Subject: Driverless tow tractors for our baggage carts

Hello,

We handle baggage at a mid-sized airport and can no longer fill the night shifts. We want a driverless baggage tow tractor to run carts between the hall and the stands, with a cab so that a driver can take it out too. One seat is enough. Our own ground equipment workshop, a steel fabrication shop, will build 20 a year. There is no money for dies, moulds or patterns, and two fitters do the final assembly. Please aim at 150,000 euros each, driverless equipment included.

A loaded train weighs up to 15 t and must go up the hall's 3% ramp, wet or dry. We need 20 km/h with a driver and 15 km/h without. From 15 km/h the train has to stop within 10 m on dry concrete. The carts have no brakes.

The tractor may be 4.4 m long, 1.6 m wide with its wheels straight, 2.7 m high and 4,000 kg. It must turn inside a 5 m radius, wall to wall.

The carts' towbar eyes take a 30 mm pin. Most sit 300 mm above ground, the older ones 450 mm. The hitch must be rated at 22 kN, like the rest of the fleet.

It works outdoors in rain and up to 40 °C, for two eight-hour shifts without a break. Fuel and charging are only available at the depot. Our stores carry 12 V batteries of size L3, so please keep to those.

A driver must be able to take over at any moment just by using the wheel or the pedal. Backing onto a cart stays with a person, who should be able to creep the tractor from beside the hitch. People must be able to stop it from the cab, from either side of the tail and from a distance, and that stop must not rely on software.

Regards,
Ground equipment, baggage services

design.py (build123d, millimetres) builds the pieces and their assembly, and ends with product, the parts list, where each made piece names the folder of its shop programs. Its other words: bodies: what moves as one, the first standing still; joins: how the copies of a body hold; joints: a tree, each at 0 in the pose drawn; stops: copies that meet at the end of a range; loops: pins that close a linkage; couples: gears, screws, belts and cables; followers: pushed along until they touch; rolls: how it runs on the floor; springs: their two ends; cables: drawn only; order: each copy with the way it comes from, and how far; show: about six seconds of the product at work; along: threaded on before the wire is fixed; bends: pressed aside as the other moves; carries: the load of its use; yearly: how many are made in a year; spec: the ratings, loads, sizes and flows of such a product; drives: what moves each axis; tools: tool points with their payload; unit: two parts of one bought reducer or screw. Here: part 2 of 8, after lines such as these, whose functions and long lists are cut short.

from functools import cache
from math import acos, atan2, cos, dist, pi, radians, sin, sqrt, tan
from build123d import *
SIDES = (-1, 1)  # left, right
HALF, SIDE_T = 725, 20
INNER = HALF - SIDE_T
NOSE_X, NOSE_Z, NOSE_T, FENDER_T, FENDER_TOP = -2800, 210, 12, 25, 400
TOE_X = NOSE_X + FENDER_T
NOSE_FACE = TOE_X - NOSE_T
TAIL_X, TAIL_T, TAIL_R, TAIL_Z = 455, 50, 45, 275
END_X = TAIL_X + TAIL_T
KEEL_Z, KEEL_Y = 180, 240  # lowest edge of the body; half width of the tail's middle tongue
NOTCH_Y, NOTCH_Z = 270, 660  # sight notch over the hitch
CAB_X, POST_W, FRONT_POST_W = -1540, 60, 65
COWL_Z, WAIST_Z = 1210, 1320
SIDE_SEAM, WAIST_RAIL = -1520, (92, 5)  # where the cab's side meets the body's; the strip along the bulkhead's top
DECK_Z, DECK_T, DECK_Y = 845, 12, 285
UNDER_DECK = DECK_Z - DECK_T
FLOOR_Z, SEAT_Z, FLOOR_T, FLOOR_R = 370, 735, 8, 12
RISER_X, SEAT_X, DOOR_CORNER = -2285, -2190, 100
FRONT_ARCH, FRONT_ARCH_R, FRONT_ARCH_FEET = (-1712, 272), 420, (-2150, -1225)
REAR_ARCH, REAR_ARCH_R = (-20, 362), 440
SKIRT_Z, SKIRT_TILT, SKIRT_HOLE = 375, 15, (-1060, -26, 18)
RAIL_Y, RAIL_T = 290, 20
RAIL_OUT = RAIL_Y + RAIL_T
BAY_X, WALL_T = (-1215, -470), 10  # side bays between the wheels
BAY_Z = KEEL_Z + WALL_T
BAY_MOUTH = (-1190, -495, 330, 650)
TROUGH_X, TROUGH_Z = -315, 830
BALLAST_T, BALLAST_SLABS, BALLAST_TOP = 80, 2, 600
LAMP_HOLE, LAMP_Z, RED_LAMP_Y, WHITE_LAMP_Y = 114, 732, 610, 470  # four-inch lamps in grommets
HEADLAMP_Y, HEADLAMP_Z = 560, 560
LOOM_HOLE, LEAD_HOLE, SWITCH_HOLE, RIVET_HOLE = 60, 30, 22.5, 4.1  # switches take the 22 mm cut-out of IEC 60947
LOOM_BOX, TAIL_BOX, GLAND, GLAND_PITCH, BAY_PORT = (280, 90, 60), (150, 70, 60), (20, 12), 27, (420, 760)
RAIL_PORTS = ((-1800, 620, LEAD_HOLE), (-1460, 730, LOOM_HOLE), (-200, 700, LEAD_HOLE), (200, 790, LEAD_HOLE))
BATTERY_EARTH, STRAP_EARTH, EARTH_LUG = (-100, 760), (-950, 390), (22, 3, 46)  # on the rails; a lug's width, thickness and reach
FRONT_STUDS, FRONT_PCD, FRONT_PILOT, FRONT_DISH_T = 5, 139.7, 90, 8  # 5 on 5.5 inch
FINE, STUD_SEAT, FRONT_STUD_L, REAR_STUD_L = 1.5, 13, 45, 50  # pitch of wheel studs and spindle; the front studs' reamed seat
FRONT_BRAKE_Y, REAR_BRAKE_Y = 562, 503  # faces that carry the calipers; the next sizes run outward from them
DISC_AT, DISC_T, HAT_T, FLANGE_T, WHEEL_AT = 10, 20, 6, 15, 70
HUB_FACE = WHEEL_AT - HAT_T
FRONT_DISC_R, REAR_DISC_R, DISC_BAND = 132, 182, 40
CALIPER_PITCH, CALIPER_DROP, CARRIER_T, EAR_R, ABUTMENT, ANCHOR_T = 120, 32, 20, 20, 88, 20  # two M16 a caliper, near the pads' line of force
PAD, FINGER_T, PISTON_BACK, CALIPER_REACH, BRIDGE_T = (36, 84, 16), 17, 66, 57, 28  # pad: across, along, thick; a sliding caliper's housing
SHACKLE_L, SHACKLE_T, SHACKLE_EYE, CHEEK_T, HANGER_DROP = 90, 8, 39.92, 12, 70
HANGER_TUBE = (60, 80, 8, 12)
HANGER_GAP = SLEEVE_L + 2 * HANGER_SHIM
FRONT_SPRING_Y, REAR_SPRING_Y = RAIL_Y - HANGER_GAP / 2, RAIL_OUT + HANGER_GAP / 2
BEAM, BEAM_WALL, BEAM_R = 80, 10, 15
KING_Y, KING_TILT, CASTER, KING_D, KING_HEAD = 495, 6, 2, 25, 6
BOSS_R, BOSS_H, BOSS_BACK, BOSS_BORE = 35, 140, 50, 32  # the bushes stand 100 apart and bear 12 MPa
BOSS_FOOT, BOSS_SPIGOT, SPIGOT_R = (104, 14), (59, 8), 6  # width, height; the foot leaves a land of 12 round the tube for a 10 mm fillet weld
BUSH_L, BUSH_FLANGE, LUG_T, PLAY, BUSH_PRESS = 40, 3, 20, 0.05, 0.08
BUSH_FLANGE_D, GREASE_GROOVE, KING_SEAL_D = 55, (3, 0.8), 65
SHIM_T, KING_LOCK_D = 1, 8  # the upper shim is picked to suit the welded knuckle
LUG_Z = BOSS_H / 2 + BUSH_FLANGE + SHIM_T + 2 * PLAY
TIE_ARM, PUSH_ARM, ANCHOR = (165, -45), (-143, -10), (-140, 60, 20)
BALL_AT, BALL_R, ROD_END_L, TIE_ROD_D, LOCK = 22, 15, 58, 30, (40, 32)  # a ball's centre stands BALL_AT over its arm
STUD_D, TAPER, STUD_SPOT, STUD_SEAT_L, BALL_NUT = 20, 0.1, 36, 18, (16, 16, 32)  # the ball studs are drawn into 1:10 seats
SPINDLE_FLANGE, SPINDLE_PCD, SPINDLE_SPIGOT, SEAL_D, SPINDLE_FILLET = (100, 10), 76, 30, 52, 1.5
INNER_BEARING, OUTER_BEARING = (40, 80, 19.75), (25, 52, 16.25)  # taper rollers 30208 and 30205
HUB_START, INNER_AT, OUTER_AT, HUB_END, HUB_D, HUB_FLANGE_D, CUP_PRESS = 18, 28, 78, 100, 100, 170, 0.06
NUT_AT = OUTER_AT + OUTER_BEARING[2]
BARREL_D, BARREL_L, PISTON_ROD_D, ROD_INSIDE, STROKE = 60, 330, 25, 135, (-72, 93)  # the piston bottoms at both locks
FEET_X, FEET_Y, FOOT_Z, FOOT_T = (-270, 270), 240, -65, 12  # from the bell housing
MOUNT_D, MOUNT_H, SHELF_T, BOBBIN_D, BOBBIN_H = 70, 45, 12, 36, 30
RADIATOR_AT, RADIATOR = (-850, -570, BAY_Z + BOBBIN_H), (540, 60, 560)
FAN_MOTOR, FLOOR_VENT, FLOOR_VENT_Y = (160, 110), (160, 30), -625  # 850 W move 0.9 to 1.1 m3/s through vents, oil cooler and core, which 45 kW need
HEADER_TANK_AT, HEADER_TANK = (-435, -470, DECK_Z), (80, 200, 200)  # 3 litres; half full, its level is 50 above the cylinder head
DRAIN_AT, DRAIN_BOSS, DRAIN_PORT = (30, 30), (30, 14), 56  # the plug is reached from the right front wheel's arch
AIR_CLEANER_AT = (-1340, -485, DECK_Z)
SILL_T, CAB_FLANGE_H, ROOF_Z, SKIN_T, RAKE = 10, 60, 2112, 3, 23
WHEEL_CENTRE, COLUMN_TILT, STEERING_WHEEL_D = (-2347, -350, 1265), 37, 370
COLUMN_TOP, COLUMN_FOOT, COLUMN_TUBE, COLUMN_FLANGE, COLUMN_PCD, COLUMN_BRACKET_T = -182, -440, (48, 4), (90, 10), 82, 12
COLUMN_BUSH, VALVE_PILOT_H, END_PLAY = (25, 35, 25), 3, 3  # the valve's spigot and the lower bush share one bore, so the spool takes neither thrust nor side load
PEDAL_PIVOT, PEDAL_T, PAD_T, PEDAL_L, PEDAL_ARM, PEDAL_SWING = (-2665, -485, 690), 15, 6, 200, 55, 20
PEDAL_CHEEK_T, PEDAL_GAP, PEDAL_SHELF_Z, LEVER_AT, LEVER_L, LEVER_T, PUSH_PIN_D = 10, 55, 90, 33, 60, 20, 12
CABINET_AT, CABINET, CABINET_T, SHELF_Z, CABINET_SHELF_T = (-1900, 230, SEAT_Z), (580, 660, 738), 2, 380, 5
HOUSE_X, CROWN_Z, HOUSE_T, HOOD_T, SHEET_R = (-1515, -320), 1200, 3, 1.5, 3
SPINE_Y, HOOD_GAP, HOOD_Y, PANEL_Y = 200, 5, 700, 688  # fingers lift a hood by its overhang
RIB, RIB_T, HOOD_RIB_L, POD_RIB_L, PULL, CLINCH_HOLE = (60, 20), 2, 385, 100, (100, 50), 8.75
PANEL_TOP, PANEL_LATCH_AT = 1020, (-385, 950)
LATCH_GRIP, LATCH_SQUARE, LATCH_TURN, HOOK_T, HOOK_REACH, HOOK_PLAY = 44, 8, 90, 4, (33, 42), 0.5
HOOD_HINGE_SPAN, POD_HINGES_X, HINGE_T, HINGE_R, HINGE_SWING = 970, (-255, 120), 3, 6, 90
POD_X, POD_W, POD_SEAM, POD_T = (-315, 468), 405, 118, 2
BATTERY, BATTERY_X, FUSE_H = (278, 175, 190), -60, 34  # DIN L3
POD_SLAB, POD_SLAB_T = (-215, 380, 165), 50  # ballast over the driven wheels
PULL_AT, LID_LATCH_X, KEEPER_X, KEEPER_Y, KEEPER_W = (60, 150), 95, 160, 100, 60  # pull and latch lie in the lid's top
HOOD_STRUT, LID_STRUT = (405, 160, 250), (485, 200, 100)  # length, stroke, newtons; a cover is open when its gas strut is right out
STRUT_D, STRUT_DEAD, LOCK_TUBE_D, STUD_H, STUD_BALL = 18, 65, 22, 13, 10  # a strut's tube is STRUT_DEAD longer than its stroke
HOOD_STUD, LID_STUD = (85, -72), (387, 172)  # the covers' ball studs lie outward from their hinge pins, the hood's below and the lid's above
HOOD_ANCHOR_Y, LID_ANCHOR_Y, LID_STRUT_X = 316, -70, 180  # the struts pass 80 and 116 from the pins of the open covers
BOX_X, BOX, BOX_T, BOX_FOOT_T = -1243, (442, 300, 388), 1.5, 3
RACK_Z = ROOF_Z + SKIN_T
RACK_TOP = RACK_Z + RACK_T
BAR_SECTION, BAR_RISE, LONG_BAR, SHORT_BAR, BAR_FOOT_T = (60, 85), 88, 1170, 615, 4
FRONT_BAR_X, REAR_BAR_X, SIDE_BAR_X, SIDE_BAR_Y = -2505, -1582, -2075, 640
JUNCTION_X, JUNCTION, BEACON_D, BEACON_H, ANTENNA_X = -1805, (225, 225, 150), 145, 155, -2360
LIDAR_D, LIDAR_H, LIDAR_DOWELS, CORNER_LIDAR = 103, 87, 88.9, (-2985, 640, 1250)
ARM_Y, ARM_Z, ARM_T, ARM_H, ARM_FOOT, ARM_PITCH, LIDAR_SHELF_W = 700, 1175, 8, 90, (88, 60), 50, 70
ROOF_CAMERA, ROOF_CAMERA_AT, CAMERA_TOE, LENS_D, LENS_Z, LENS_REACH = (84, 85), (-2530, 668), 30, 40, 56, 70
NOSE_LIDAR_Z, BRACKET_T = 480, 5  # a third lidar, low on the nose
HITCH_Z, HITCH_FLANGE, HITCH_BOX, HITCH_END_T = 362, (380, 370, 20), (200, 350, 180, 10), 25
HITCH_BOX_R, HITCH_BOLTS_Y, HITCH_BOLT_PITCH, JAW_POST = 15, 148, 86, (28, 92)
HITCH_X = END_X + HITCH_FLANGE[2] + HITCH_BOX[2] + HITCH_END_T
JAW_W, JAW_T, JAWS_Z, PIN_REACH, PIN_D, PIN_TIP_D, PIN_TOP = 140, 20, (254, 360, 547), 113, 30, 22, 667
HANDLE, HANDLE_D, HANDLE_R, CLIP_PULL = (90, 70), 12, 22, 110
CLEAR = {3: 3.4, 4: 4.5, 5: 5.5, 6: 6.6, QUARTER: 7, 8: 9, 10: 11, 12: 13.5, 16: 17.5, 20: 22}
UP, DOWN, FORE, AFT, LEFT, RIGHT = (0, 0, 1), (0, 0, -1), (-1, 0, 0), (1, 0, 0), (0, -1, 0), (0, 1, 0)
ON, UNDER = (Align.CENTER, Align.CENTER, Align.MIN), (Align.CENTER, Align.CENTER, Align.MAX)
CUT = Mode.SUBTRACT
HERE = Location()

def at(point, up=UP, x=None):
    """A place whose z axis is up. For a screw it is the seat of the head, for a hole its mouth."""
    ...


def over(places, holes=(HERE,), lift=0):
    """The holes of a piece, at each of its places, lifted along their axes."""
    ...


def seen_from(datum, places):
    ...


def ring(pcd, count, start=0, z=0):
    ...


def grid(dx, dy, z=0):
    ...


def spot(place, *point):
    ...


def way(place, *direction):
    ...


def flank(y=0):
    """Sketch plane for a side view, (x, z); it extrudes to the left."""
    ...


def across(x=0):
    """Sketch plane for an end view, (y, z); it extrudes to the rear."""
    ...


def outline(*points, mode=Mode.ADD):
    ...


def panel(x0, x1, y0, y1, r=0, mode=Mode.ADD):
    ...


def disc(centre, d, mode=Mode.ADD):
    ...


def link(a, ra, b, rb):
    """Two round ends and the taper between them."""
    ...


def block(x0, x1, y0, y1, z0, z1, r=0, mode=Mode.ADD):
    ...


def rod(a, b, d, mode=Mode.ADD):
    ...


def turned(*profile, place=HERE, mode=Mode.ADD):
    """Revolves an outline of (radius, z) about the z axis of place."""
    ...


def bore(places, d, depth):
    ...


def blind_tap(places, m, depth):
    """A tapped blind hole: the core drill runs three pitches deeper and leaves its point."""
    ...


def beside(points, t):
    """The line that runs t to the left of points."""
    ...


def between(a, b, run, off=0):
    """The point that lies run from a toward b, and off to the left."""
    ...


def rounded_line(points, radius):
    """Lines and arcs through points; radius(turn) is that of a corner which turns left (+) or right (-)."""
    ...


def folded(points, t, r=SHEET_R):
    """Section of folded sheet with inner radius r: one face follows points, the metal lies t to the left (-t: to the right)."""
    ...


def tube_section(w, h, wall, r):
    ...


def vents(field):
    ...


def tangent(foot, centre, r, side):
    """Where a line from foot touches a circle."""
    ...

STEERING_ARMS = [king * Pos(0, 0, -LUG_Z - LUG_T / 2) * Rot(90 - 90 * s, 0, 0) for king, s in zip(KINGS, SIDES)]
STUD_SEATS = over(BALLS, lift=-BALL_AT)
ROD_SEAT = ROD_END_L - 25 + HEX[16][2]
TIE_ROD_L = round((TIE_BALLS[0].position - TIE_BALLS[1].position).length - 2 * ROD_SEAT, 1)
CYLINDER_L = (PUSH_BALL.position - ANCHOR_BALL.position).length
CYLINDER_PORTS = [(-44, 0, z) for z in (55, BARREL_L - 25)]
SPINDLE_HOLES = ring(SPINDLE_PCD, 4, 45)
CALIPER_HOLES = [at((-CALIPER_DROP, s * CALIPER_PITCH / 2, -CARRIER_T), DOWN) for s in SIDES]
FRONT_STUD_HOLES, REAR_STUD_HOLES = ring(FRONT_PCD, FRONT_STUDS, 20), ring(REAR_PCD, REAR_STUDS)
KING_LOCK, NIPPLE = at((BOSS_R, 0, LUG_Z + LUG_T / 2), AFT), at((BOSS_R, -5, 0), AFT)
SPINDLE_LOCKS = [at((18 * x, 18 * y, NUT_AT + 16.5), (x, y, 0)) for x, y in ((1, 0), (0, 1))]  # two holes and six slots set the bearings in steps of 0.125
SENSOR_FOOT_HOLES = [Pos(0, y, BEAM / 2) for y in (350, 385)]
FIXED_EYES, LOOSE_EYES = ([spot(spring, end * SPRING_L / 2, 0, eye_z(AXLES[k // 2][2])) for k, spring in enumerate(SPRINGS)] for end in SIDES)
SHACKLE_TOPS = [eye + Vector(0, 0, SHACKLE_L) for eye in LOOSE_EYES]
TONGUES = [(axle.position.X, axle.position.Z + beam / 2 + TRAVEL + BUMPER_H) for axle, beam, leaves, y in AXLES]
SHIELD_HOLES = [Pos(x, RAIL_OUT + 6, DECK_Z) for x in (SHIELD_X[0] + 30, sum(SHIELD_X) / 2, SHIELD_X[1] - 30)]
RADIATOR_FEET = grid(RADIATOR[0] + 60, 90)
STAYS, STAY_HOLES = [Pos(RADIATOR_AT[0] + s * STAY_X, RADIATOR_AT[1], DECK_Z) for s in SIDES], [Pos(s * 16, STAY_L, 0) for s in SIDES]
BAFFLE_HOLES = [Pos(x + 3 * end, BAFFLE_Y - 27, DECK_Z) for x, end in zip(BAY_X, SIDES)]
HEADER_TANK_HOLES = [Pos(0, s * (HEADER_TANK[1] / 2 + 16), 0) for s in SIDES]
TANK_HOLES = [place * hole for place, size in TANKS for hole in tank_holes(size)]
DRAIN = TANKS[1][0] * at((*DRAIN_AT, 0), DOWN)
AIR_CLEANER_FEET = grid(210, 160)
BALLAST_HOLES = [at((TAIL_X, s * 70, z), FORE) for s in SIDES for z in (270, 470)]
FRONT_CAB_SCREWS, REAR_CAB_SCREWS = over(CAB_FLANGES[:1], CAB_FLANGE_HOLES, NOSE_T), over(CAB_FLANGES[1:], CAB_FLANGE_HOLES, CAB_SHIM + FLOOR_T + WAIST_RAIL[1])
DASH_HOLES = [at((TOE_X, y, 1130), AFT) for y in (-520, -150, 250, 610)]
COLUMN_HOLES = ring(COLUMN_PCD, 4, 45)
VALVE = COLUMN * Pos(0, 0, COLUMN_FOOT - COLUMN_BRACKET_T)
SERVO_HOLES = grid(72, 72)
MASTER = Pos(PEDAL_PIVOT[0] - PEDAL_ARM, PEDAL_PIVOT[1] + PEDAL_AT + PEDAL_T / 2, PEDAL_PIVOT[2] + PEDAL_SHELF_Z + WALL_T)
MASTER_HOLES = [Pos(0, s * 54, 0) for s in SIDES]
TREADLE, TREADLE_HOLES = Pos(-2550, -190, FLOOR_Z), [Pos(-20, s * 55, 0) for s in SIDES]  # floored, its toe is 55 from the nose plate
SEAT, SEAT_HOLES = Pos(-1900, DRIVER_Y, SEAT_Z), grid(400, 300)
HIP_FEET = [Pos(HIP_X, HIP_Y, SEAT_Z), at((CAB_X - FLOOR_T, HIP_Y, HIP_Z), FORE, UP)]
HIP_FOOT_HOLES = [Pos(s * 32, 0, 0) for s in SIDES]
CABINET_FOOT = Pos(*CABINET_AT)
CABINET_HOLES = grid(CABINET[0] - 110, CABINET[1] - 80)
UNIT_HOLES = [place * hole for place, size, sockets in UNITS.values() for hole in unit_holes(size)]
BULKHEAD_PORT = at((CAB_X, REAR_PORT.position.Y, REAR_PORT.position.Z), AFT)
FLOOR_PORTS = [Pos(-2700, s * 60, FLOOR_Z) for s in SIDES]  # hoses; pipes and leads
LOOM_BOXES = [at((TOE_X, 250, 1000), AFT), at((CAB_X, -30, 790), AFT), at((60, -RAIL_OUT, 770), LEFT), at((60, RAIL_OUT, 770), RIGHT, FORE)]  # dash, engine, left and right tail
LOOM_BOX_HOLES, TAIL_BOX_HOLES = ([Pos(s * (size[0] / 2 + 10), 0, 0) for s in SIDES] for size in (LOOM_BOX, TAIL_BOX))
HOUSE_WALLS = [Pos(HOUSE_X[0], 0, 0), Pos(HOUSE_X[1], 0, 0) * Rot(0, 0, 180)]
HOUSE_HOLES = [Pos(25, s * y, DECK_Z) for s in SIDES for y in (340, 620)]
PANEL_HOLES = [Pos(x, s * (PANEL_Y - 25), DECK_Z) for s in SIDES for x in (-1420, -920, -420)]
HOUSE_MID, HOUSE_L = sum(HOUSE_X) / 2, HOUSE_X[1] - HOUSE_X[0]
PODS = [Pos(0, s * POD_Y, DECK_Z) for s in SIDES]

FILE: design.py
HINGES = [at((x, s * (SPINE_Y + HOOD_GAP / 2), CROWN_Z), UP, (s, 0, 0)) for s in SIDES for x in (HOUSE_MID - HOOD_HINGE_SPAN / 2, HOUSE_MID + HOOD_HINGE_SPAN / 2)]  # x along the pin, the moving leaf on +y
HINGES += [pod * at((x, -s * POD_W / 2, POD_SEAM), (0, -s, 0), (s, 0, 0)) for pod, s in zip(PODS, SIDES) for x in POD_HINGES_X]  # the lids open over the trough
PULLS = [Pos(PULL_AT[0], s * PULL_AT[1], CROWN_Z - DECK_Z) * Rot(0, 0, 90 - 90 * s) for s in SIDES]
PULL_RIVETS = [Pos(s * (PULL[0] / 2 + 10), 0, POD_T) for s in SIDES]
HOOD_PIN, LID_PIN = (SPINE_Y + HOOD_GAP / 2, CROWN_Z + HINGE_R + 0.5), (-POD_W / 2 - HINGE_R - 0.5, POD_SEAM)  # outward, upward; the lid's in its pod
HOOD_BALL, LID_BALL = ((pin[0] + y, pin[1] + z) for pin, (y, z) in ((HOOD_PIN, HOOD_STUD), (LID_PIN, LID_STUD)))
HOOD_RAISED, LID_RAISED = ((pin[0] - z, pin[1] + y) for pin, (y, z) in ((HOOD_PIN, HOOD_STUD), (LID_PIN, LID_STUD)))
HOOD_ANCHOR, LID_ANCHOR = ((y, ball[1] - sqrt(strut[0] ** 2 - (y - ball[0]) ** 2)) for y, ball, strut in ((HOOD_ANCHOR_Y, HOOD_RAISED, HOOD_STRUT), (LID_ANCHOR_Y, LID_RAISED, LID_STRUT)))
FORMER_X = PANEL_LATCH_AT[0] + BRACKET_T / 2
ANCHOR_STUDS, COVER_STUDS = ([at((FORMER_X, s * hood[0], hood[1]), AFT) for s in SIDES] + [pod * at((LID_STRUT_X, s * lid[0], lid[1]), AFT) for pod, s in zip(PODS, SIDES)]
                             for hood, lid in ((HOOD_ANCHOR, LID_ANCHOR), (HOOD_BALL, LID_BALL)))  # left and right hood, left and right lid
STRUT_RODS, STRUT_TUBES = ([at(spot(a, 0, 0, STUD_H), (b.position - a.position).normalized(), AFT) for a, b in zip(*ends)] for ends in ((ANCHOR_STUDS, COVER_STUDS), (COVER_STUDS, ANCHOR_STUDS)))
STRUT_BRACKETS, STRUT_BRACKET_HOLES = [Pos(FORMER_X, s * HOOD_ANCHOR_Y, DECK_Z) for s in SIDES], [Pos(x, 0, 0) for x in (-24, -46)]
KEEPER_FEET, KEEPER_HOLES = [Pos(KEEPER_X, s * KEEPER_Y, POD_SLAB_T) for s in SIDES], [Pos(35, s * 16, 0) for s in SIDES]  # on a pod's slab
LID_BRACKET_FEET = [Pos(LID_STRUT_X, s * LID_ANCHOR_Y, POD_SLAB_T) for s in SIDES]
KEEPERS, LID_BRACKETS = ([pod * foot * Pos(0, 0, POD_T) for pod, foot in zip(PODS, feet)] for feet in (KEEPER_FEET, LID_BRACKET_FEET))
LATCHES = [at((PANEL_LATCH_AT[0], s * PANEL_Y, PANEL_LATCH_AT[1]), (0, s, 0)) for s in SIDES] + [pod * Pos(LID_LATCH_X, s * KEEPER_Y, CROWN_Z - DECK_Z) for pod, s in zip(PODS, SIDES)]
HOOKS = [at(spot(latch, 0, 0, -LATCH_GRIP - HOOK_T / 2), *axes) for latch, axes in zip(LATCHES, 2 * [(LEFT, AFT)] + 2 * [(UP, LEFT)])]  # +y points to the catch
FIXED_RIVETS, MOVING_RIVETS = ([Pos(a * 18, b * 22, HINGE_T) for a in SIDES] for b in SIDES)
POD_HOLES = [Pos(x, s * 150, 0) for x in (-270, 400) for s in SIDES]
CLAMP_HOLES = [Pos(BATTERY_X, s * (BATTERY[1] / 2 + 28), 0) for s in SIDES]
POD_STOPS = [pod * at((388, s * POD_W / 2, 80), (0, s, 0)) for pod, s in zip(PODS, SIDES)]
INCH_BUTTONS = [PODS[1] * at((POD_X[1], y, 88), AFT) for y in (-105, 28)]
ISOLATORS = [pod * at((x, -s * POD_W / 2, 70), (0, -s, 0)) for pod, s, x in zip(PODS, SIDES, (260, 20))]  # one for each battery
POD_PORT, POD_SLAB_HOLES, BATTERIES = Pos(-260, 0, 0), [Pos(x, 0, 0) for x in (140, 330)], over(PODS, [Pos(BATTERY_X, 0, POD_SLAB_T + 2 * POD_T)])
LOUVRED_BOX = Pos(BOX_X, 0, CROWN_Z)
BOX_FEET, BOX_FOOT_HOLES = [LOUVRED_BOX * Pos(s * (BOX[0] / 2 - 15), 0, 0) for s in SIDES], [Pos(0, s * (BOX[1] / 2 + 18), 0) for s in SIDES]
CHILLER_HOLES, SPINE_PORT, ROOF_PORT = grid(280, 250), LOUVRED_BOX * Pos(-145, 0, 0), Pos(JUNCTION_X, 0, RACK_Z)
RACK_HOLES = [at((x, s * 650, ROOF_Z), DOWN) for x in (-2280, -1960, -1660) for s in SIDES]
LONG_BARS = [Pos(x, 0, RACK_TOP + BAR_RISE) * Rot(0, 0, turn) for x, turn in ((FRONT_BAR_X, 90), (REAR_BAR_X, -90))]  # the lens on +y
SHORT_BARS = [Pos(SIDE_BAR_X, s * SIDE_BAR_Y, RACK_TOP + BAR_RISE) * Rot(0, 0, 90 - 90 * s) for s in SIDES]
bar_ends = lambda length: [at((s * length / 2, 0, 0), (s, 0, 0)) for s in SIDES]
BAR_FEET = [bar * Rot(0, 0, turn) * Pos(length / 2, 0, -BAR_RISE) for bars, length in ((LONG_BARS, LONG_BAR), (SHORT_BARS, SHORT_BAR)) for bar in bars for turn in (0, 180)]
BAR_FOOT_HOLE = Pos(-24, 0, 0)
JUNCTION_AT, JUNCTION_HOLES = Pos(JUNCTION_X, 0, RACK_TOP), grid(JUNCTION[0] + 24, 120)
BEACON_AT, BEACON_HOLES = JUNCTION_AT * Pos(0, 0, JUNCTION[2]), ring(BEACON_D + 14, 3)
ANTENNA_AT, ANTENNA_HOLES = Pos(ANTENNA_X, 0, RACK_TOP), [Pos(0, s * 68, 0) for s in SIDES]
NOSE_BRACKET = Pos(NOSE_FACE, 0, NOSE_LIDAR_Z)
NOSE_PORTS = [*[at((NOSE_FACE, s * 570, 1075), FORE) for s in SIDES], NOSE_BRACKET * at((0, 0, 21), FORE)]  # one for each lidar
NOSE_BRACKET_HOLES = [at((0, s * 40, -50), FORE) for s in SIDES]
LIDARS = [Pos(CORNER_LIDAR[0], s * CORNER_LIDAR[1], CORNER_LIDAR[2]) * Rot(0, 0, 90 + 90 * s) for s in SIDES] + [NOSE_BRACKET * Pos(-75, 0, 0)]
LIDAR_ARMS = [Pos(NOSE_FACE, s * ARM_Y, ARM_Z) * Rot(90 + 90 * s, 0, 0) for s in SIDES]  # +y points inward
ARM_L = NOSE_FACE - CORNER_LIDAR[0]
ARM_FOOT_HOLES, ARM_HOLES = [at((0, y, 0), FORE) for y in (34, 68)], [at((-ARM_L, 0, s * ARM_PITCH / 2), LEFT) for s in SIDES]
LIDAR_PINS = [Pos(0, s * LIDAR_DOWELS / 2, 0) for s in SIDES]
ROOF_CAMERAS = [at((ROOF_CAMERA_AT[0], s * ROOF_CAMERA_AT[1], RACK_Z), DOWN, FORE) * Rot(0, 0, s * CAMERA_TOE) for s in (-1, 0, 1)]  # the lens on +x
RACK_PORTS = [Pos(ROOF_CAMERA_AT[0] + 48, camera.position.Y + aside, RACK_TOP) for camera, aside in zip(ROOF_CAMERAS, (52, 52, -52))]
REAR_CAMERA = at((662, BRACKET_T - NOTCH_Y, 735), RIGHT, AFT)
CAMERA_HOLES = [at((0, s * 16, 0), DOWN) for s in SIDES]
SPUR_HOLES = [at((END_X, -NOTCH_Y - 25, z), AFT) for z in (790, 825)]
LAMPS = [at((END_X, s * y, LAMP_Z), AFT) for y in (RED_LAMP_Y, WHITE_LAMP_Y) for s in SIDES] + [at((NOSE_FACE, s * HEADLAMP_Y, HEADLAMP_Z), FORE) for s in SIDES]
SOUNDERS = [at((-2500, 150, FLOOR_Z - FLOOR_T), DOWN), at((TAIL_X, 590, 480), FORE)]  # horn, reversing alarm
HITCH_HOLES = [at((END_X, s * HITCH_BOLTS_Y, HITCH_Z + (k - 1.5) * HITCH_BOLT_PITCH), AFT) for s in SIDES for k in range(4)]
JAW_HOLES = [at((HITCH_X, s * 42, z), AFT) for s in SIDES for z in (307, 480)]
PIN_FOOT = Pos(HITCH_X + PIN_REACH, 0, JAWS_Z[0] + JAW_T / 2)
CLIP = at((0, 0, -JAW_T - 4.5), RIGHT, FORE)  # z along its straight leg


# ---------------------------------------------------------------- frame: one weldment of plate
FLOOR_LINE = beside([(TOE_X, FLOOR_Z), (RISER_X, FLOOR_Z), (SEAT_X, SEAT_Z), (CAB_X, SEAT_Z)], -FLOOR_T)
ARCH_FEET = ((FRONT_ARCH_FEET[0], NOSE_Z), (FRONT_ARCH_FEET[1], KEEL_Z))
SKIRTS = [Pos(0, s * INNER, SKIRT_Z) * Rot(-s * SKIRT_TILT, 0, 0) * Pos(0, s * SIDE_T / 2, 0) for s in SIDES]
SKIRT_IN = INNER - (SKIRT_Z - BAY_Z) * tan(radians(SKIRT_TILT))
TROUGH_LINE = ((TROUGH_X, TROUGH_Z), (TAIL_X, NOTCH_Z))


def wheel_arches(dz=0):
    touch = [tangent(foot, FRONT_ARCH, FRONT_ARCH_R, s) for foot, s in zip(ARCH_FEET, SIDES)]
    below = [between(foot, top, -60) for foot, top in zip(ARCH_FEET, touch)]
    with Locations((0, dz)):
        outline(below[0], touch[0], touch[1], below[1], mode=CUT)
    for (x, z), r in ((FRONT_ARCH, FRONT_ARCH_R), (REAR_ARCH, REAR_ARCH_R)):
        disc((x, z + dz), 2 * r, CUT)
    panel(REAR_ARCH[0], REAR_ARCH[0] + REAR_ARCH_R, dz, REAR_ARCH[1] + dz, mode=CUT)


def make_cab_side():
    post, front_post = CAB_X - POST_W, NOSE_X + FRONT_POST_W
    with BuildPart() as part:
        with BuildSketch(flank(SIDE_T / 2)):
            outline((NOSE_X, NOSE_Z), (SIDE_SEAM, NOSE_Z), (SIDE_SEAM, DECK_Z), (CAB_X, DECK_Z),
                    (CAB_X, WAIST_Z), (post, WAIST_Z), (post, SEAT_Z + DOOR_CORNER), (post - DOOR_CORNER, SEAT_Z), (SEAT_X, SEAT_Z), (RISER_X, FLOOR_Z),
                    (front_post, FLOOR_Z), (front_post, COWL_Z), (NOSE_X, COWL_Z))
            wheel_arches()
        extrude(amount=SIDE_T)
    return part.part


def make_side_plate():
    """Butt-welded to the cab's side from within; the bevel for that weld is left square"""
    with BuildPart() as part:
        with BuildSketch(flank(SIDE_T / 2)):
            outline((SIDE_SEAM, SKIRT_Z), (0, SKIRT_Z), (0, TAIL_Z), (TAIL_X, TAIL_Z), (TAIL_X, DECK_Z), (SIDE_SEAM, DECK_Z))
            wheel_arches()
            vents("side")
        extrude(amount=SIDE_T)
    return part.part


def make_skirt():
    with BuildPart() as part:
        with BuildSketch(flank(SIDE_T / 2)):
            panel(FRONT_ARCH[0], REAR_ARCH[0] - 200, KEEL_Z - SKIRT_Z - 2, 0)
            wheel_arches(-SKIRT_Z)
            vents("skirt")
            disc(SKIRT_HOLE[:2], SKIRT_HOLE[2], CUT)
        extrude(amount=SIDE_T)
    return part.part


def make_front_bumper():
    with BuildPart() as part:
        with BuildSketch(across(NOSE_X)):
            panel(-INNER, INNER, NOSE_Z, FENDER_TOP)
        extrude(amount=FENDER_T)
    return part.part


def make_nose_plate():
    with BuildPart() as part:
        with BuildSketch(across(NOSE_FACE)):
            panel(-INNER, INNER, FENDER_TOP, COWL_Z)
        extrude(amount=NOSE_T)
        bore(LAMPS[4:], LAMP_HOLE, NOSE_T)
        bore(FRONT_CAB_SCREWS, CLEAR[10], NOSE_T)
        bore(over([NOSE_BRACKET], NOSE_BRACKET_HOLES) + over(LIDAR_ARMS, ARM_FOOT_HOLES) + DASH_HOLES, 8, NOSE_T)
        bore(NOSE_PORTS, LEAD_HOLE, NOSE_T)
        bore(over(LOOM_BOXES[:1], LOOM_BOX_HOLES), 6, NOSE_T)
    return part.part


def tail_blank():
    with BuildPart() as part:
        with BuildSketch(across(TAIL_X)):
            panel(-HALF, HALF, TAIL_Z, DECK_Z)
            outline((-KEEL_Y, KEEL_Z), (KEEL_Y, KEEL_Z), (KEEL_Y + 50, TAIL_Z), (-KEEL_Y - 50, TAIL_Z))
            panel(-NOTCH_Y, NOTCH_Y, NOTCH_Z, 2 * DECK_Z, 20, CUT)
        extrude(amount=TAIL_T)
        bore(LAMPS[:4], LAMP_HOLE, TAIL_T)
    return part.part


def make_tail_plate():
    with BuildPart() as part:
        add(tail_blank())
        fillet([e for e in part.edges().filter_by(Axis.Z).group_by(Axis.X)[-1] if abs(e.center().Y) > INNER], TAIL_R)
        bore(HITCH_HOLES, 16, TAIL_T)
        bore(BALLAST_HOLES, 20, TAIL_T)
        blind_tap(SPUR_HOLES + SOUNDERS[1:], 8, 18)
    return part.part


def make_frame_rail():
    (front_x, front_z), (rear_x, rear_z) = TONGUES
    front_arch, rear_arch = SHACKLE_TOPS[0].Z - 40, SHACKLE_TOPS[2].Z - 45
    tongue = lambda x, z, arch: [(x - 30, arch), (x - 20, z), (x + 20, z), (x + 30, arch)]
    eye = lambda p: [(p.X - 50, p.Z - 50), (p.X + 50, p.Z - 50)]
    with BuildPart() as part:
        with BuildSketch(flank(RAIL_T / 2)) as sketch:
            outline((TOE_X, NOSE_Z), (FRONT_ARCH_FEET[0] - 20, NOSE_Z), *eye(FIXED_EYES[0]), (FIXED_EYES[0].X + 100, front_arch), *tongue(front_x, front_z, front_arch),
                    (BAY_X[0], front_arch), (BAY_X[0], BAY_Z), (BAY_X[1], BAY_Z), *eye(FIXED_EYES[2]), (FIXED_EYES[2].X + 120, rear_arch), *tongue(rear_x, rear_z, rear_arch),
                    (TAIL_X, rear_arch), (TAIL_X, UNDER_DECK), (CAB_X, UNDER_DECK), *FLOOR_LINE[::-1])
            fillet(sketch.vertices().sort_by_distance(FLOOR_LINE[2] + (0,))[0], 2 * FLOOR_R)
            panel(BAY_X[0] + 70, BAY_X[1] - 70, 560, 770, 40, CUT)  # air, hoses and loom pass here
            for p in FIXED_EYES[::2] + SHACKLE_TOPS[::2]:
                disc((p.X, p.Z), 16.5, CUT)
            for x, z, d in RAIL_PORTS:
                disc((x, z), d, CUT)
            disc(BATTERY_EARTH, 10, CUT), disc(STRAP_EARTH, 10, CUT)  # earth points, tapped M10; a ring of 30 round each is masked from the paint
        extrude(amount=RAIL_T)
        blind_tap([at((x, 0, z), DOWN) for x, z in TONGUES], 8, 20)
        bore(seen_from(Pos(0, RAIL_Y + RAIL_T / 2, 0), over(LOOM_BOXES[3:], TAIL_BOX_HOLES)), 6, RAIL_T)
    return part.part


def make_cab_floor():
    with BuildPart() as part:
        with BuildSketch(flank(INNER)):
            add(folded(FLOOR_LINE, FLOOR_T, FLOOR_R))
        extrude(amount=2 * INNER)
        bore(over([SEAT], SEAT_HOLES), CLEAR[8], FLOOR_T)
        bore(over([TREADLE], TREADLE_HOLES) + over(HIP_FEET[:1], HIP_FOOT_HOLES) + over([CABINET_FOOT], CABINET_HOLES) + SOUNDERS[:1], 8, FLOOR_T)
        bore([hole for hole in UNIT_HOLES if hole.position.Z < SEAT_Z + 10], 5, FLOOR_T + CABINET_T)
        bore(FLOOR_PORTS, LOOM_HOLE, FLOOR_T)
    return part.part


def make_bulkhead():
    with BuildPart() as part:
        with BuildSketch(across(CAB_X - FLOOR_T)):
            panel(-INNER, INNER, SEAT_Z, WAIST_Z)
        extrude(amount=FLOOR_T)
        bore([BULKHEAD_PORT], LOOM_HOLE, FLOOR_T)
        bore(over(LOOM_BOXES[1:2], LOOM_BOX_HOLES), 6, FLOOR_T)
        bore(REAR_CAB_SCREWS, CLEAR[10], WAIST_RAIL[1] + FLOOR_T)
        bore(over(HIP_FEET[1:], HIP_FOOT_HOLES), 8, FLOOR_T)
    return part.part


def make_waist_rail():
    height, t = WAIST_RAIL
    with BuildPart() as part:
        with BuildSketch(across(CAB_X)):
            panel(-INNER, INNER, WAIST_Z - height, WAIST_Z)
        extrude(amount=t)
        bore(REAR_CAB_SCREWS, CLEAR[10], t)
    return part.part


def deck(side, mouth_x):
    mine = lambda holes: [hole for hole in holes if hole.position.Y * side > 0]
    with BuildPart() as part:
        with BuildSketch(Plane.XY.offset(UNDER_DECK)):
            panel(CAB_X, TAIL_X, side * DECK_Y, side * INNER)
            panel(*mouth_x, side * BAY_MOUTH[2], side * BAY_MOUTH[3], 20, CUT)
        extrude(amount=DECK_T)
        bore(mine(over(HOUSE_WALLS, HOUSE_HOLES) + PANEL_HOLES + over(PODS, POD_HOLES + CLAMP_HOLES) + over([Pos(*AIR_CLEANER_AT)], AIR_CLEANER_FEET) + over(STAYS, STAY_HOLES) + TANK_HOLES[4:]), 8, DECK_T)
        bore(mine(BAFFLE_HOLES + SHIELD_HOLES + over([Pos(*HEADER_TANK_AT)], HEADER_TANK_HOLES) + over(STRUT_BRACKETS, STRUT_BRACKET_HOLES)), 8, DECK_T)
        bore(mine(over(PODS, POD_SLAB_HOLES)), 12, DECK_T)
        bore(mine(over(PODS, [POD_PORT])), LOOM_HOLE, DECK_T)
        bore(mine([Pos(DRAIN.position)]), DRAIN_PORT, DECK_T)
    return part.part


def make_left_deck():
    return deck(-1, (BAY_X[0] + WALL_T, BAY_X[1] - WALL_T))


def make_right_deck():
    return deck(1, BAY_MOUTH[:2])


def make_bay_wall():
    with BuildPart() as part:
        with BuildSketch(across(-WALL_T / 2)):
            outline((RAIL_OUT, BAY_Z), (SKIRT_IN, BAY_Z), (INNER, SKIRT_Z), (INNER, UNDER_DECK), (RAIL_OUT, UNDER_DECK))
            disc(BAY_PORT, LOOM_HOLE, CUT)
        extrude(amount=WALL_T)
    return part.part


def bay_floor(side, holes, d):
    with BuildPart() as part:
        with BuildSketch(Plane.XY.offset(KEEL_Z)):
            panel(*BAY_X, side * DECK_Y, side * (SKIRT_IN - WALL_T * tan(radians(SKIRT_TILT))))
            disc((BAY_X[1] - 60, side * 380), 30, CUT)  # drain
        extrude(amount=WALL_T)
        bore(holes, d, WALL_T)
    return part.part


def make_left_bay_floor():
    with BuildPart() as part:
        add(bay_floor(-1, over([Pos(*RADIATOR_AT)], RADIATOR_FEET, -BOBBIN_H), CLEAR[8]))
        with BuildSketch(Plane.XY.offset(KEEL_Z)), Locations((RADIATOR_AT[0], FLOOR_VENT_Y)), GridLocations(FLOOR_VENT[0] + 20, 1, 3, 1):
            SlotOverall(*FLOOR_VENT)  # more air for the radiator, and a drain for what the side vents let in
        extrude(amount=WALL_T, mode=CUT)
    return part.part


def make_right_bay_floor():
    return bay_floor(1, TANK_HOLES[:4], 8)


def make_trough_floor():
    with BuildPart() as part:
        with BuildSketch(flank(RAIL_Y)):
            add(folded(TROUGH_LINE, -FLOOR_T))
        extrude(amount=2 * RAIL_Y)
    return part.part


def make_mount_shelf():
    with BuildPart() as part:
        with BuildSketch():
            link((0, 0), 45, (0, RAIL_Y - FEET_Y + 30), 70)
            panel(-100, 100, RAIL_Y - FEET_Y, 200, mode=CUT)
            Circle(CLEAR[12] / 2, mode=CUT)
        extrude(amount=-SHELF_T)
    return part.part


def make_hanger_block():
    with BuildPart() as part:
        with BuildSketch():
            with Locations((HANGER_DROP, 0)):
                tube_section(*HANGER_TUBE)
        extrude(amount=HANGER_GAP / 2, both=True)
    return part.part


def make_hanger_cheek():
    with BuildPart() as part:
        with BuildSketch():
            link((0, 0), 32, (HANGER_DROP, 0), 50)
            panel(HANGER_DROP - 40, HANGER_DROP + 40, -50, 50, 10)
            panel(HANGER_DROP + 40, 200, -60, 60, mode=CUT)
            Circle(16.5 / 2, mode=CUT)
        extrude(amount=CHEEK_T)
    return part.part


def make_ballast_slab():
    with BuildPart() as part:
        with BuildSketch(across(-BALLAST_T)):
            panel(-KEEL_Y, KEEL_Y, BAY_Z, BALLAST_TOP, 20)
        extrude(amount=BALLAST_T)
        bore(seen_from(Pos(TAIL_X + BALLAST_T, 0, 0), BALLAST_HOLES), CLEAR[20], BALLAST_T)
    return part.part


def make_column_bracket():
    seat, ahead = spot(VALVE, COLUMN_FLANGE[0] / 2 + 5, 0, 0), way(VALVE, *FORE)
    corner = seat + ahead * ((TOE_X - seat.X) / ahead.X)
    with BuildPart() as part:
        with BuildSketch(flank(WHEEL_CENTRE[1] + 50)):
            add(folded([(TOE_X, corner.Z + 78), (TOE_X, corner.Z), (seat.X, seat.Z)], COLUMN_BRACKET_T, 20))
        extrude(amount=100)
        bore(over([VALVE], COLUMN_HOLES, COLUMN_BRACKET_T), CLEAR[8], COLUMN_BRACKET_T)
        bore(over([VALVE], lift=COLUMN_BRACKET_T), COLUMN_BUSH[1] + 1, COLUMN_BRACKET_T)
    return part.part


def pedal_cheek():
    panel(-45, PEDAL_PIVOT[0] - TOE_X, -48, 48, 0)
    panel(15, PEDAL_PIVOT[0] - TOE_X, 0, PEDAL_SHELF_Z)


def make_pivot_cheek():
    with BuildPart() as part:
        with BuildSketch():
            pedal_cheek()
            Circle(6, mode=CUT)  # tapped M12
        extrude(amount=-PEDAL_CHEEK_T)
    return part.part


def make_servo_cheek():
    with BuildPart() as part:
        with BuildSketch():
            pedal_cheek()
            Circle(40.5 / 2, mode=CUT)
        extrude(amount=-PEDAL_CHEEK_T)
        bore(SERVO_HOLES, 8, PEDAL_CHEEK_T)
    return part.part


def make_master_shelf():
    with BuildPart() as part:
        with BuildSketch():
            panel(TOE_X - MASTER.position.X, 45, -68, 68)
            Circle(15, mode=CUT)
        extrude(amount=-WALL_T)
        bore(MASTER_HOLES, 8, WALL_T)
    return part.part


# ---------------------------------------------------------------- hitch
def make_hitch_flange():
    with BuildPart() as part:
        with BuildSketch(across(END_X)):
            with Locations((0, HITCH_Z)):
                RectangleRounded(*HITCH_FLANGE[:2], 10)
        extrude(amount=HITCH_FLANGE[2])
        bore(over(HITCH_HOLES, lift=HITCH_FLANGE[2]), CLEAR[16], HITCH_FLANGE[2])
    return part.part


def make_hitch_box():
    with BuildPart() as part:
        with BuildSketch(across()):
            tube_section(*HITCH_BOX[:2], HITCH_BOX[3], HITCH_BOX_R)
        extrude(amount=HITCH_BOX[2])
        bore([at((HITCH_BOX[2] / 2, 0, -HITCH_BOX[1] / 2), DOWN)], 9, HITCH_BOX[3])  # vent and drain
    return part.part


def make_hitch_end():
    with BuildPart() as part:
        with BuildSketch(across(HITCH_X)):
            with Locations((0, HITCH_Z)):
                RectangleRounded(HITCH_BOX[0], HITCH_BOX[1], HITCH_BOX_R)
        extrude(amount=-HITCH_END_T)
        bore(JAW_HOLES, 20, HITCH_END_T)
    return part.part


def make_jaw_back():
    with BuildPart() as part:
        with BuildSketch(across(HITCH_X)):
            panel(-JAW_W / 2 - 5, JAW_W / 2 + 5, JAWS_Z[0] - JAW_T, JAWS_Z[2] + JAW_T / 2, 6)
        extrude(amount=JAW_T)
        bore(over(JAW_HOLES, lift=JAW_T), CLEAR[20], JAW_T)
    return part.part


def jaw(hole):
    with BuildPart() as part:
        with BuildSketch():
            link((JAW_T - PIN_REACH, 0), JAW_W / 2 - 3, (0, 0), 42)
            panel(-300, JAW_T - PIN_REACH, -JAW_W, JAW_W, mode=CUT)
            Circle(hole / 2, mode=CUT)
        extrude(amount=JAW_T / 2, both=True)
    return part.part


def make_jaw():
    return jaw(PIN_D + 1)


def make_bottom_jaw():
    return jaw(PIN_TIP_D + 1)


def make_jaw_post():
    with BuildPart() as part:
        Cylinder(JAW_POST[0] / 2, JAW_POST[1], align=ON)
    return part.part

def make_hitch_pin():
    length = PIN_TOP - PIN_FOOT.position.Z
    with BuildPart() as part:
        turned((0, -JAW_T - 13), (PIN_TIP_D / 2 - 3, -JAW_T - 13), (PIN_TIP_D / 2, -JAW_T - 9), (PIN_TIP_D / 2, 0), (PIN_D / 2 - 1, 0), (PIN_D / 2, 1), (PIN_D / 2, length), (0, length))
        bore(over([CLIP], lift=PIN_TIP_D), CLEAR[4], 2 * PIN_TIP_D)
    return part.part


HANDLE_GAP = 7
HANDLE_PATH = [(HANDLE_GAP, 0), (HANDLE[0] - 32, 0), (HANDLE[0] - 32, HANDLE[1]), (-32, HANDLE[1]), (-32, 0), (-HANDLE_GAP, 0)]


def bent(path, radius, d, wall=0):
    """Rod or tube bent along a path in the plane (x, z)."""
    line = flank() * Wire(rounded_line(path, lambda turn: radius))
    with BuildPart() as part:
        with BuildSketch(Plane(line @ 0, z_dir=line % 0)):
            Circle(d / 2)
            if wall:
                Circle(d / 2 - wall, mode=CUT)
        sweep(path=line)
    return part.part


def make_hitch_clip():
    return bent([(0, -22), (0, 52), (20, 52), (20, 30), (7, 17), (14.6, 0), (8, -16), (15, -25)], 6, 4)


def make_pin_handle():
    return bent(HANDLE_PATH, HANDLE_R, HANDLE_D)


# ---------------------------------------------------------------- steer axle
BEAM_HALF = KING_Y - BOSS_BACK / cos(radians(KING_TILT))
CARRIER_Y, CARRIER_HALF = FRONT_BRAKE_Y - CARRIER_T - KING_Y, 112
lug_reach = lambda z: (CARRIER_Y + z * sin(radians(KING_TILT))) / cos(radians(KING_TILT))  # to the upright carrier, from the leaning kingpin


def make_axle_beam():
    with BuildPart() as part:
        with BuildSketch(flank()):
            tube_section(BEAM, BEAM, BEAM_WALL, BEAM_R)
        extrude(amount=KING_Y, both=True)
        for s in SIDES:
            split(bisect_by=Plane((0, s * BEAM_HALF, 0), z_dir=(0, s * cos(radians(KING_TILT)), sin(radians(KING_TILT)))), keep=Keep.BOTTOM)
        bore([Pos(0, s * FRONT_SPRING_Y, BEAM / 2) for s in SIDES], 17, BEAM_WALL)  # they place the perches, and vent the tube
        bore(SENSOR_FOOT_HOLES, 6, BEAM_WALL)
    return part.part


SPIGOT_Z = (BOSS_BACK + BOSS_SPIGOT[1] / 2) * tan(radians(KING_TILT))  # on the tube's axis


def kingpin_boss_section(back):
    """The barrel flares to a foot that is wider than the tube; back: how far the foot reaches from the bore."""
    half, flare = BOSS_FOOT[0] / 2, BOSS_FOOT[1] - BOSS_BACK
    with BuildSketch() as section:
        Circle(BOSS_R)
        outline(*[(s * x, y) for s in SIDES for x, y in ((BOSS_R, 0), (BOSS_R, flare + half - BOSS_R), (half, flare), (half, -back))[::s]])
    return section.sketch


def make_kingpin_boss():
    with BuildPart() as part:
        extrude(kingpin_boss_section(BOSS_BACK), BOSS_H / 2, both=True)
        with BuildSketch(flank(-BOSS_BACK)), Locations((0, SPIGOT_Z)):
            RectangleRounded(BOSS_SPIGOT[0], BOSS_SPIGOT[0], SPIGOT_R)
        extrude(amount=BOSS_SPIGOT[1])  # it locates the boss in the tube, and takes the shear off the weld
        bore([Pos(0, 0, BOSS_H / 2)], BOSS_BORE, BOSS_H)
        bore([NIPPLE], 6, BOSS_R)  # grease goes in between the two bushes
    return part.part


def taper_seat(place):
    """For a ball stud, with a spot face for its nut."""
    radius = lambda z: (STUD_D + TAPER * z) / 2
    turned((0, 4), (radius(4), 4), (radius(-STUD_SEAT_L), -STUD_SEAT_L), (STUD_SPOT / 2, -STUD_SEAT_L), (STUD_SPOT / 2, -LUG_T - 5), (0, -LUG_T - 5), place=place, mode=CUT)


def cylinder_lug_blank():
    with BuildPart() as part:
        with BuildSketch():
            link((0, 0), 28, (-ANCHOR[0], 0), 60)
            panel(-ANCHOR[0] - BEAM / 2, 300, -100, 100, mode=CUT)
        extrude(amount=LUG_T)
    return part.part


def make_cylinder_lug():
    with BuildPart() as part:
        add(cylinder_lug_blank())
        taper_seat(Pos(0, 0, LUG_T))
    return part.part


def flanged_bush(d, outer, length, flange_d, flange_t):
    """Bored a little over: pressing it in closes it to d."""
    inner, seat = (d + PLAY) / 2, (outer + BUSH_PRESS) / 2
    with BuildPart() as part:
        turned((inner, flange_t - 0.5), (inner + 0.5, flange_t), (flange_d / 2, flange_t), (flange_d / 2, 0), (seat, 0), (seat, 1 - length), (seat - 0.5, -length), (inner, -length))
    return part.part


def kingpin_bush_blank():
    return flanged_bush(KING_D, BOSS_BORE, BUSH_L, BUSH_FLANGE_D, BUSH_FLANGE)


def make_kingpin_bush():
    """A groove on its unloaded side leads the grease along the pin to the thrust washer."""
    width, depth = GREASE_GROOVE
    with BuildPart() as part:
        add(kingpin_bush_blank())
        block(0, KING_D / 2 + depth, -width / 2, width / 2, -BUSH_L, BUSH_FLANGE, mode=CUT)
    return part.part


def make_kingpin_seal():
    """It is stretched 3% over the bush's flange, and its lip runs on the knuckle."""
    bore_r, rim_r, gap = BUSH_FLANGE_D / 2 - 0.75, KING_SEAL_D / 2, LUG_Z - BOSS_H / 2
    with BuildPart() as part:
        turned((bore_r, 0), (rim_r - 1, 0), (rim_r - 1, 2), (rim_r - 2.5, 2), (rim_r, gap), (rim_r - 1.2, gap), (bore_r, 2.5))
    return part.part


def make_kingpin():
    top, r = LUG_Z + LUG_T, (KING_D - PLAY) / 2
    with BuildPart() as part:
        turned((0, -top), (r - 1, -top), (r, 2 - top), (r, top), (17, top), (17, top + KING_HEAD - 1), (16, top + KING_HEAD), (0, top + KING_HEAD))
        bore([KING_LOCK], KING_LOCK_D, 2 * BOSS_R)
    return part.part


def spring_pin(d, length):
    """As fitted, from its outer end."""
    with BuildPart() as part:
        Cylinder(d / 2 + 0.015, length, align=UNDER)
        bore([HERE], 0.6 * d, length)
    return part.part


def make_grease_nipple():
    with BuildPart() as part:
        turned((0, -6), (3, -6), (3, 0), (4, 0), (4, 3), (2.2, 6), (3.25, 8.5), (2, 11), (0, 11))
    return part.part


def make_castle_nut():
    with BuildPart() as part:
        add(hexagon(20, 10))
        Cylinder(14, 16, align=ON)
        bore([Pos(0, 0, 16)], 20, 16)
        with Locations(*ring(0, 6, z=10)[:3]):
            Box(40, 4.5, 6, align=ON, mode=CUT)
    return part.part


def caliper_ears(disc_r):
    """Two ears along x: the caliper's bolts go into them, and its anchor abuts in the notch between them."""
    half, bolt_x = CALIPER_PITCH / 2 + EAR_R, disc_r - CALIPER_DROP
    panel(bolt_x - 70, bolt_x + EAR_R, -half, half, 12)
    panel(disc_r - CALIPER_REACH - 3, 2 * disc_r, -ABUTMENT / 2, ABUTMENT / 2, 8, CUT)


def make_carrier():
    with BuildPart() as part:
        with BuildSketch():
            panel(-56, 56, -CARRIER_HALF, CARRIER_HALF, 12)
            caliper_ears(FRONT_DISC_R)
            Circle((SPINDLE_SPIGOT + 0.4) / 2, mode=CUT)
        extrude(amount=-CARRIER_T)
        bore(SPINDLE_HOLES, 10, CARRIER_T)
        bore(over([Pos(FRONT_DISC_R, 0, 0)], CALIPER_HOLES), 16, CARRIER_T)
    return part.part


def make_upper_lug():
    with BuildPart() as part:
        with BuildSketch(Plane.XY.offset(LUG_Z)):
            Circle(BOSS_R)
            panel(-BOSS_R, BOSS_R, 0, lug_reach(LUG_Z))
            Circle(KING_D / 2, mode=CUT)
        extrude(amount=LUG_T)
        bore([KING_LOCK], KING_LOCK_D, 2 * BOSS_R)
    return part.part


def steering_arm_blank(*eyes):
    with BuildPart() as part:
        with BuildSketch():
            panel(-BOSS_R, BOSS_R, 0, lug_reach(-LUG_Z - LUG_T))
            for eye in eyes:
                link((0, 0), BOSS_R - 1, eye, 25)
            Circle(KING_D / 2, mode=CUT)
        extrude(amount=LUG_T / 2, both=True)
    return part.part


ARM_SEATS = [seen_from(STEERING_ARMS[0], STUD_SEATS[:3:2]), seen_from(STEERING_ARMS[1], STUD_SEATS[1:2])]  # left, right


def steering_arm(seats, *eyes):
    with BuildPart() as part:
        add(steering_arm_blank(*eyes))
        for seat in seats:
            taper_seat(seat)
    return part.part


def make_left_steering_arm():
    return steering_arm(ARM_SEATS[0], TIE_ARM, PUSH_ARM)


def make_right_steering_arm():
    return steering_arm(ARM_SEATS[1], TIE_ARM)


SPINDLE_THREAD = (NUT_AT - 1, NUT_AT + 24)


def make_spindle():
    (flange_d, flange_t), inner, outer = SPINDLE_FLANGE, INNER_BEARING[0] / 2 - 0.01, OUTER_BEARING[0] / 2 - 0.01
    start, end = SPINDLE_THREAD
    with BuildPart() as part:
        turned((0, -12), (SPINDLE_SPIGOT / 2 - 1, -12), (SPINDLE_SPIGOT / 2, -11), (SPINDLE_SPIGOT / 2, 0), (flange_d / 2, 0), (flange_d / 2, flange_t), (SEAL_D / 2, flange_t),
               (SEAL_D / 2, INNER_AT - 1), (SEAL_D / 2 - 1, INNER_AT), (inner, INNER_AT), (inner, INNER_AT + 22), (outer, OUTER_AT - 4), (outer, start - 1), (outer - 1, start),
               (10, start), (10, end - 1.5), (8.5, end), (0, end))
        fillet(part.edges().filter_by(GeomType.CIRCLE).filter_by_position(Axis.Z, INNER_AT, INNER_AT).sort_by(SortBy.RADIUS)[0], SPINDLE_FILLET)
        bore(over(SPINDLE_HOLES, lift=flange_t), CLEAR[10], flange_t)
        bore(SPINDLE_LOCKS, 4, 36)
    return part.part


def make_front_hub():
    inner, outer, back = (INNER_BEARING[1] - CUP_PRESS) / 2, (OUTER_BEARING[1] - CUP_PRESS) / 2, HUB_FACE - FLANGE_T
    with BuildPart() as part:
        turned((inner, HUB_START + 1), (inner + 1, HUB_START), (HUB_D / 2, HUB_START), (HUB_D / 2, back), (HUB_FLANGE_D / 2, back), (HUB_FLANGE_D / 2, HUB_FACE), (FRONT_PILOT / 2 - 0.1, HUB_FACE),
               (FRONT_PILOT / 2 - 0.1, HUB_END - 2), (FRONT_PILOT / 2 - 2, HUB_END), (outer + 1, HUB_END), (outer, HUB_END - 1), (outer, OUTER_AT), (23, OUTER_AT), (23, OUTER_AT - 10),
               (inner - 4, INNER_AT + INNER_BEARING[2] + 6), (inner - 4, INNER_AT + INNER_BEARING[2]), (inner, INNER_AT + INNER_BEARING[2]))
        bore(over(FRONT_STUD_HOLES, lift=HUB_FACE), STUD_SEAT, FLANGE_T)
    return part.part


def make_front_stud():
    knurl = STUD_SEAT / 2 + 0.04
    with BuildPart() as part:
        turned((0, 5), (9, 5), (10, 4), (10, 0), (knurl, 0), (knurl, 2 - FLANGE_T), (6, 1 - FLANGE_T), (6, 1 - FRONT_STUD_L), (5, -FRONT_STUD_L), (0, -FRONT_STUD_L))
    return part.part


def taper_cone(size):
    d, outer, width = size
    with BuildPart() as part:
        turned((d / 2, SPINDLE_FILLET), (d / 2 + SPINDLE_FILLET, 0), (outer / 2 - 2.5, 0), (outer / 2 - 2.5, 1), (outer / 2 - 6, width - 1), (d / 2, width - 1))
    return part.part


def taper_cup(size):
    d, outer, width = size
    with BuildPart() as part:
        turned((outer / 2 - 2.46, 1), (outer / 2, 1), (outer / 2, width), (outer / 2 - 5.96, width), (outer / 2 - 5.96, width - 1))
    return part.part


def sleeve(d, outer, length):
    with BuildPart() as part:
        with BuildSketch():
            Circle(outer / 2)
            Circle(d / 2, mode=CUT)
        extrude(amount=length)
    return part.part


def make_grease_cap():
    r = OUTER_BEARING[1] / 2 + 0.04
    with BuildPart() as part:
        turned((r - 2, -5), (r, -5), (r, 0), (r + 4, 0), (r + 4, 2), (r, 2), (r, 19), (r - 5, 24), (0, 24), (0, 22), (r - 6, 22), (r - 2, 18))
    return part.part


STUD_THREAD = (-BALL_AT - STUD_SEAT_L + 2, -BALL_AT - STUD_SEAT_L - 20)


def make_rod_end_ball():
    """Ball, neck, taper and thread are one forging; the taper ends short of the nut. The boot round the neck is left undrawn"""
    start, end = STUD_THREAD
    small = (STUD_D + TAPER * (start + BALL_AT)) / 2
    with BuildPart() as part:
        Sphere(BALL_R)
        turned((0, -10), (8.5, -10), (8.5, -14), (STUD_D / 2, -BALL_AT), (small, start), (8, start), (8, end + 1), (7, end), (0, end))
    return part.part


def make_rod_end():
    with BuildPart() as part:
        turned((0, -7), (20, -7), (22, -5), (22, 12), (16, 19), (0, 19), place=at((0, 0, 0), RIGHT))
        rod((0, 0, 24), (0, 0, ROD_END_L + 14), 16)
        block(-9, 9, -6.5, 9, 17, 26)
        with Locations(Rot(90, 0, 0)):
            Sphere(BALL_R + 0.03, mode=CUT)
    return part.part


def make_tie_rod():
    with BuildPart() as part:
        Cylinder(TIE_ROD_D / 2, TIE_ROD_L, align=ON)
        blind_tap([at((0, 0, 0), DOWN), Pos(0, 0, TIE_ROD_L)], 16, 36)
    return part.part


def make_cylinder_barrel():
    with BuildPart() as part:
        turned((0, 0), (16, 0), (BARREL_D / 2, 12), (BARREL_D / 2, BARREL_L - 3), (BARREL_D / 2 - 3, BARREL_L), (0, BARREL_L))
        for x, y, z in CYLINDER_PORTS:
            rod((0, y, z), (x, y, z), 22)
        bore([Pos(0, 0, BARREL_L)], PISTON_ROD_D + 0.1, BARREL_L - ROD_INSIDE - STROKE[0])
        bore([at((0, 0, 0), DOWN)], 16, 32)
    return part.part


def make_cylinder_rod():
    with BuildPart() as part:
        Cylinder(PISTON_ROD_D / 2, CYLINDER_L - 2 * ROD_SEAT - ROD_INSIDE, align=ON)
        bore([at((0, 0, 0), DOWN)], 16, 32)
    return part.part
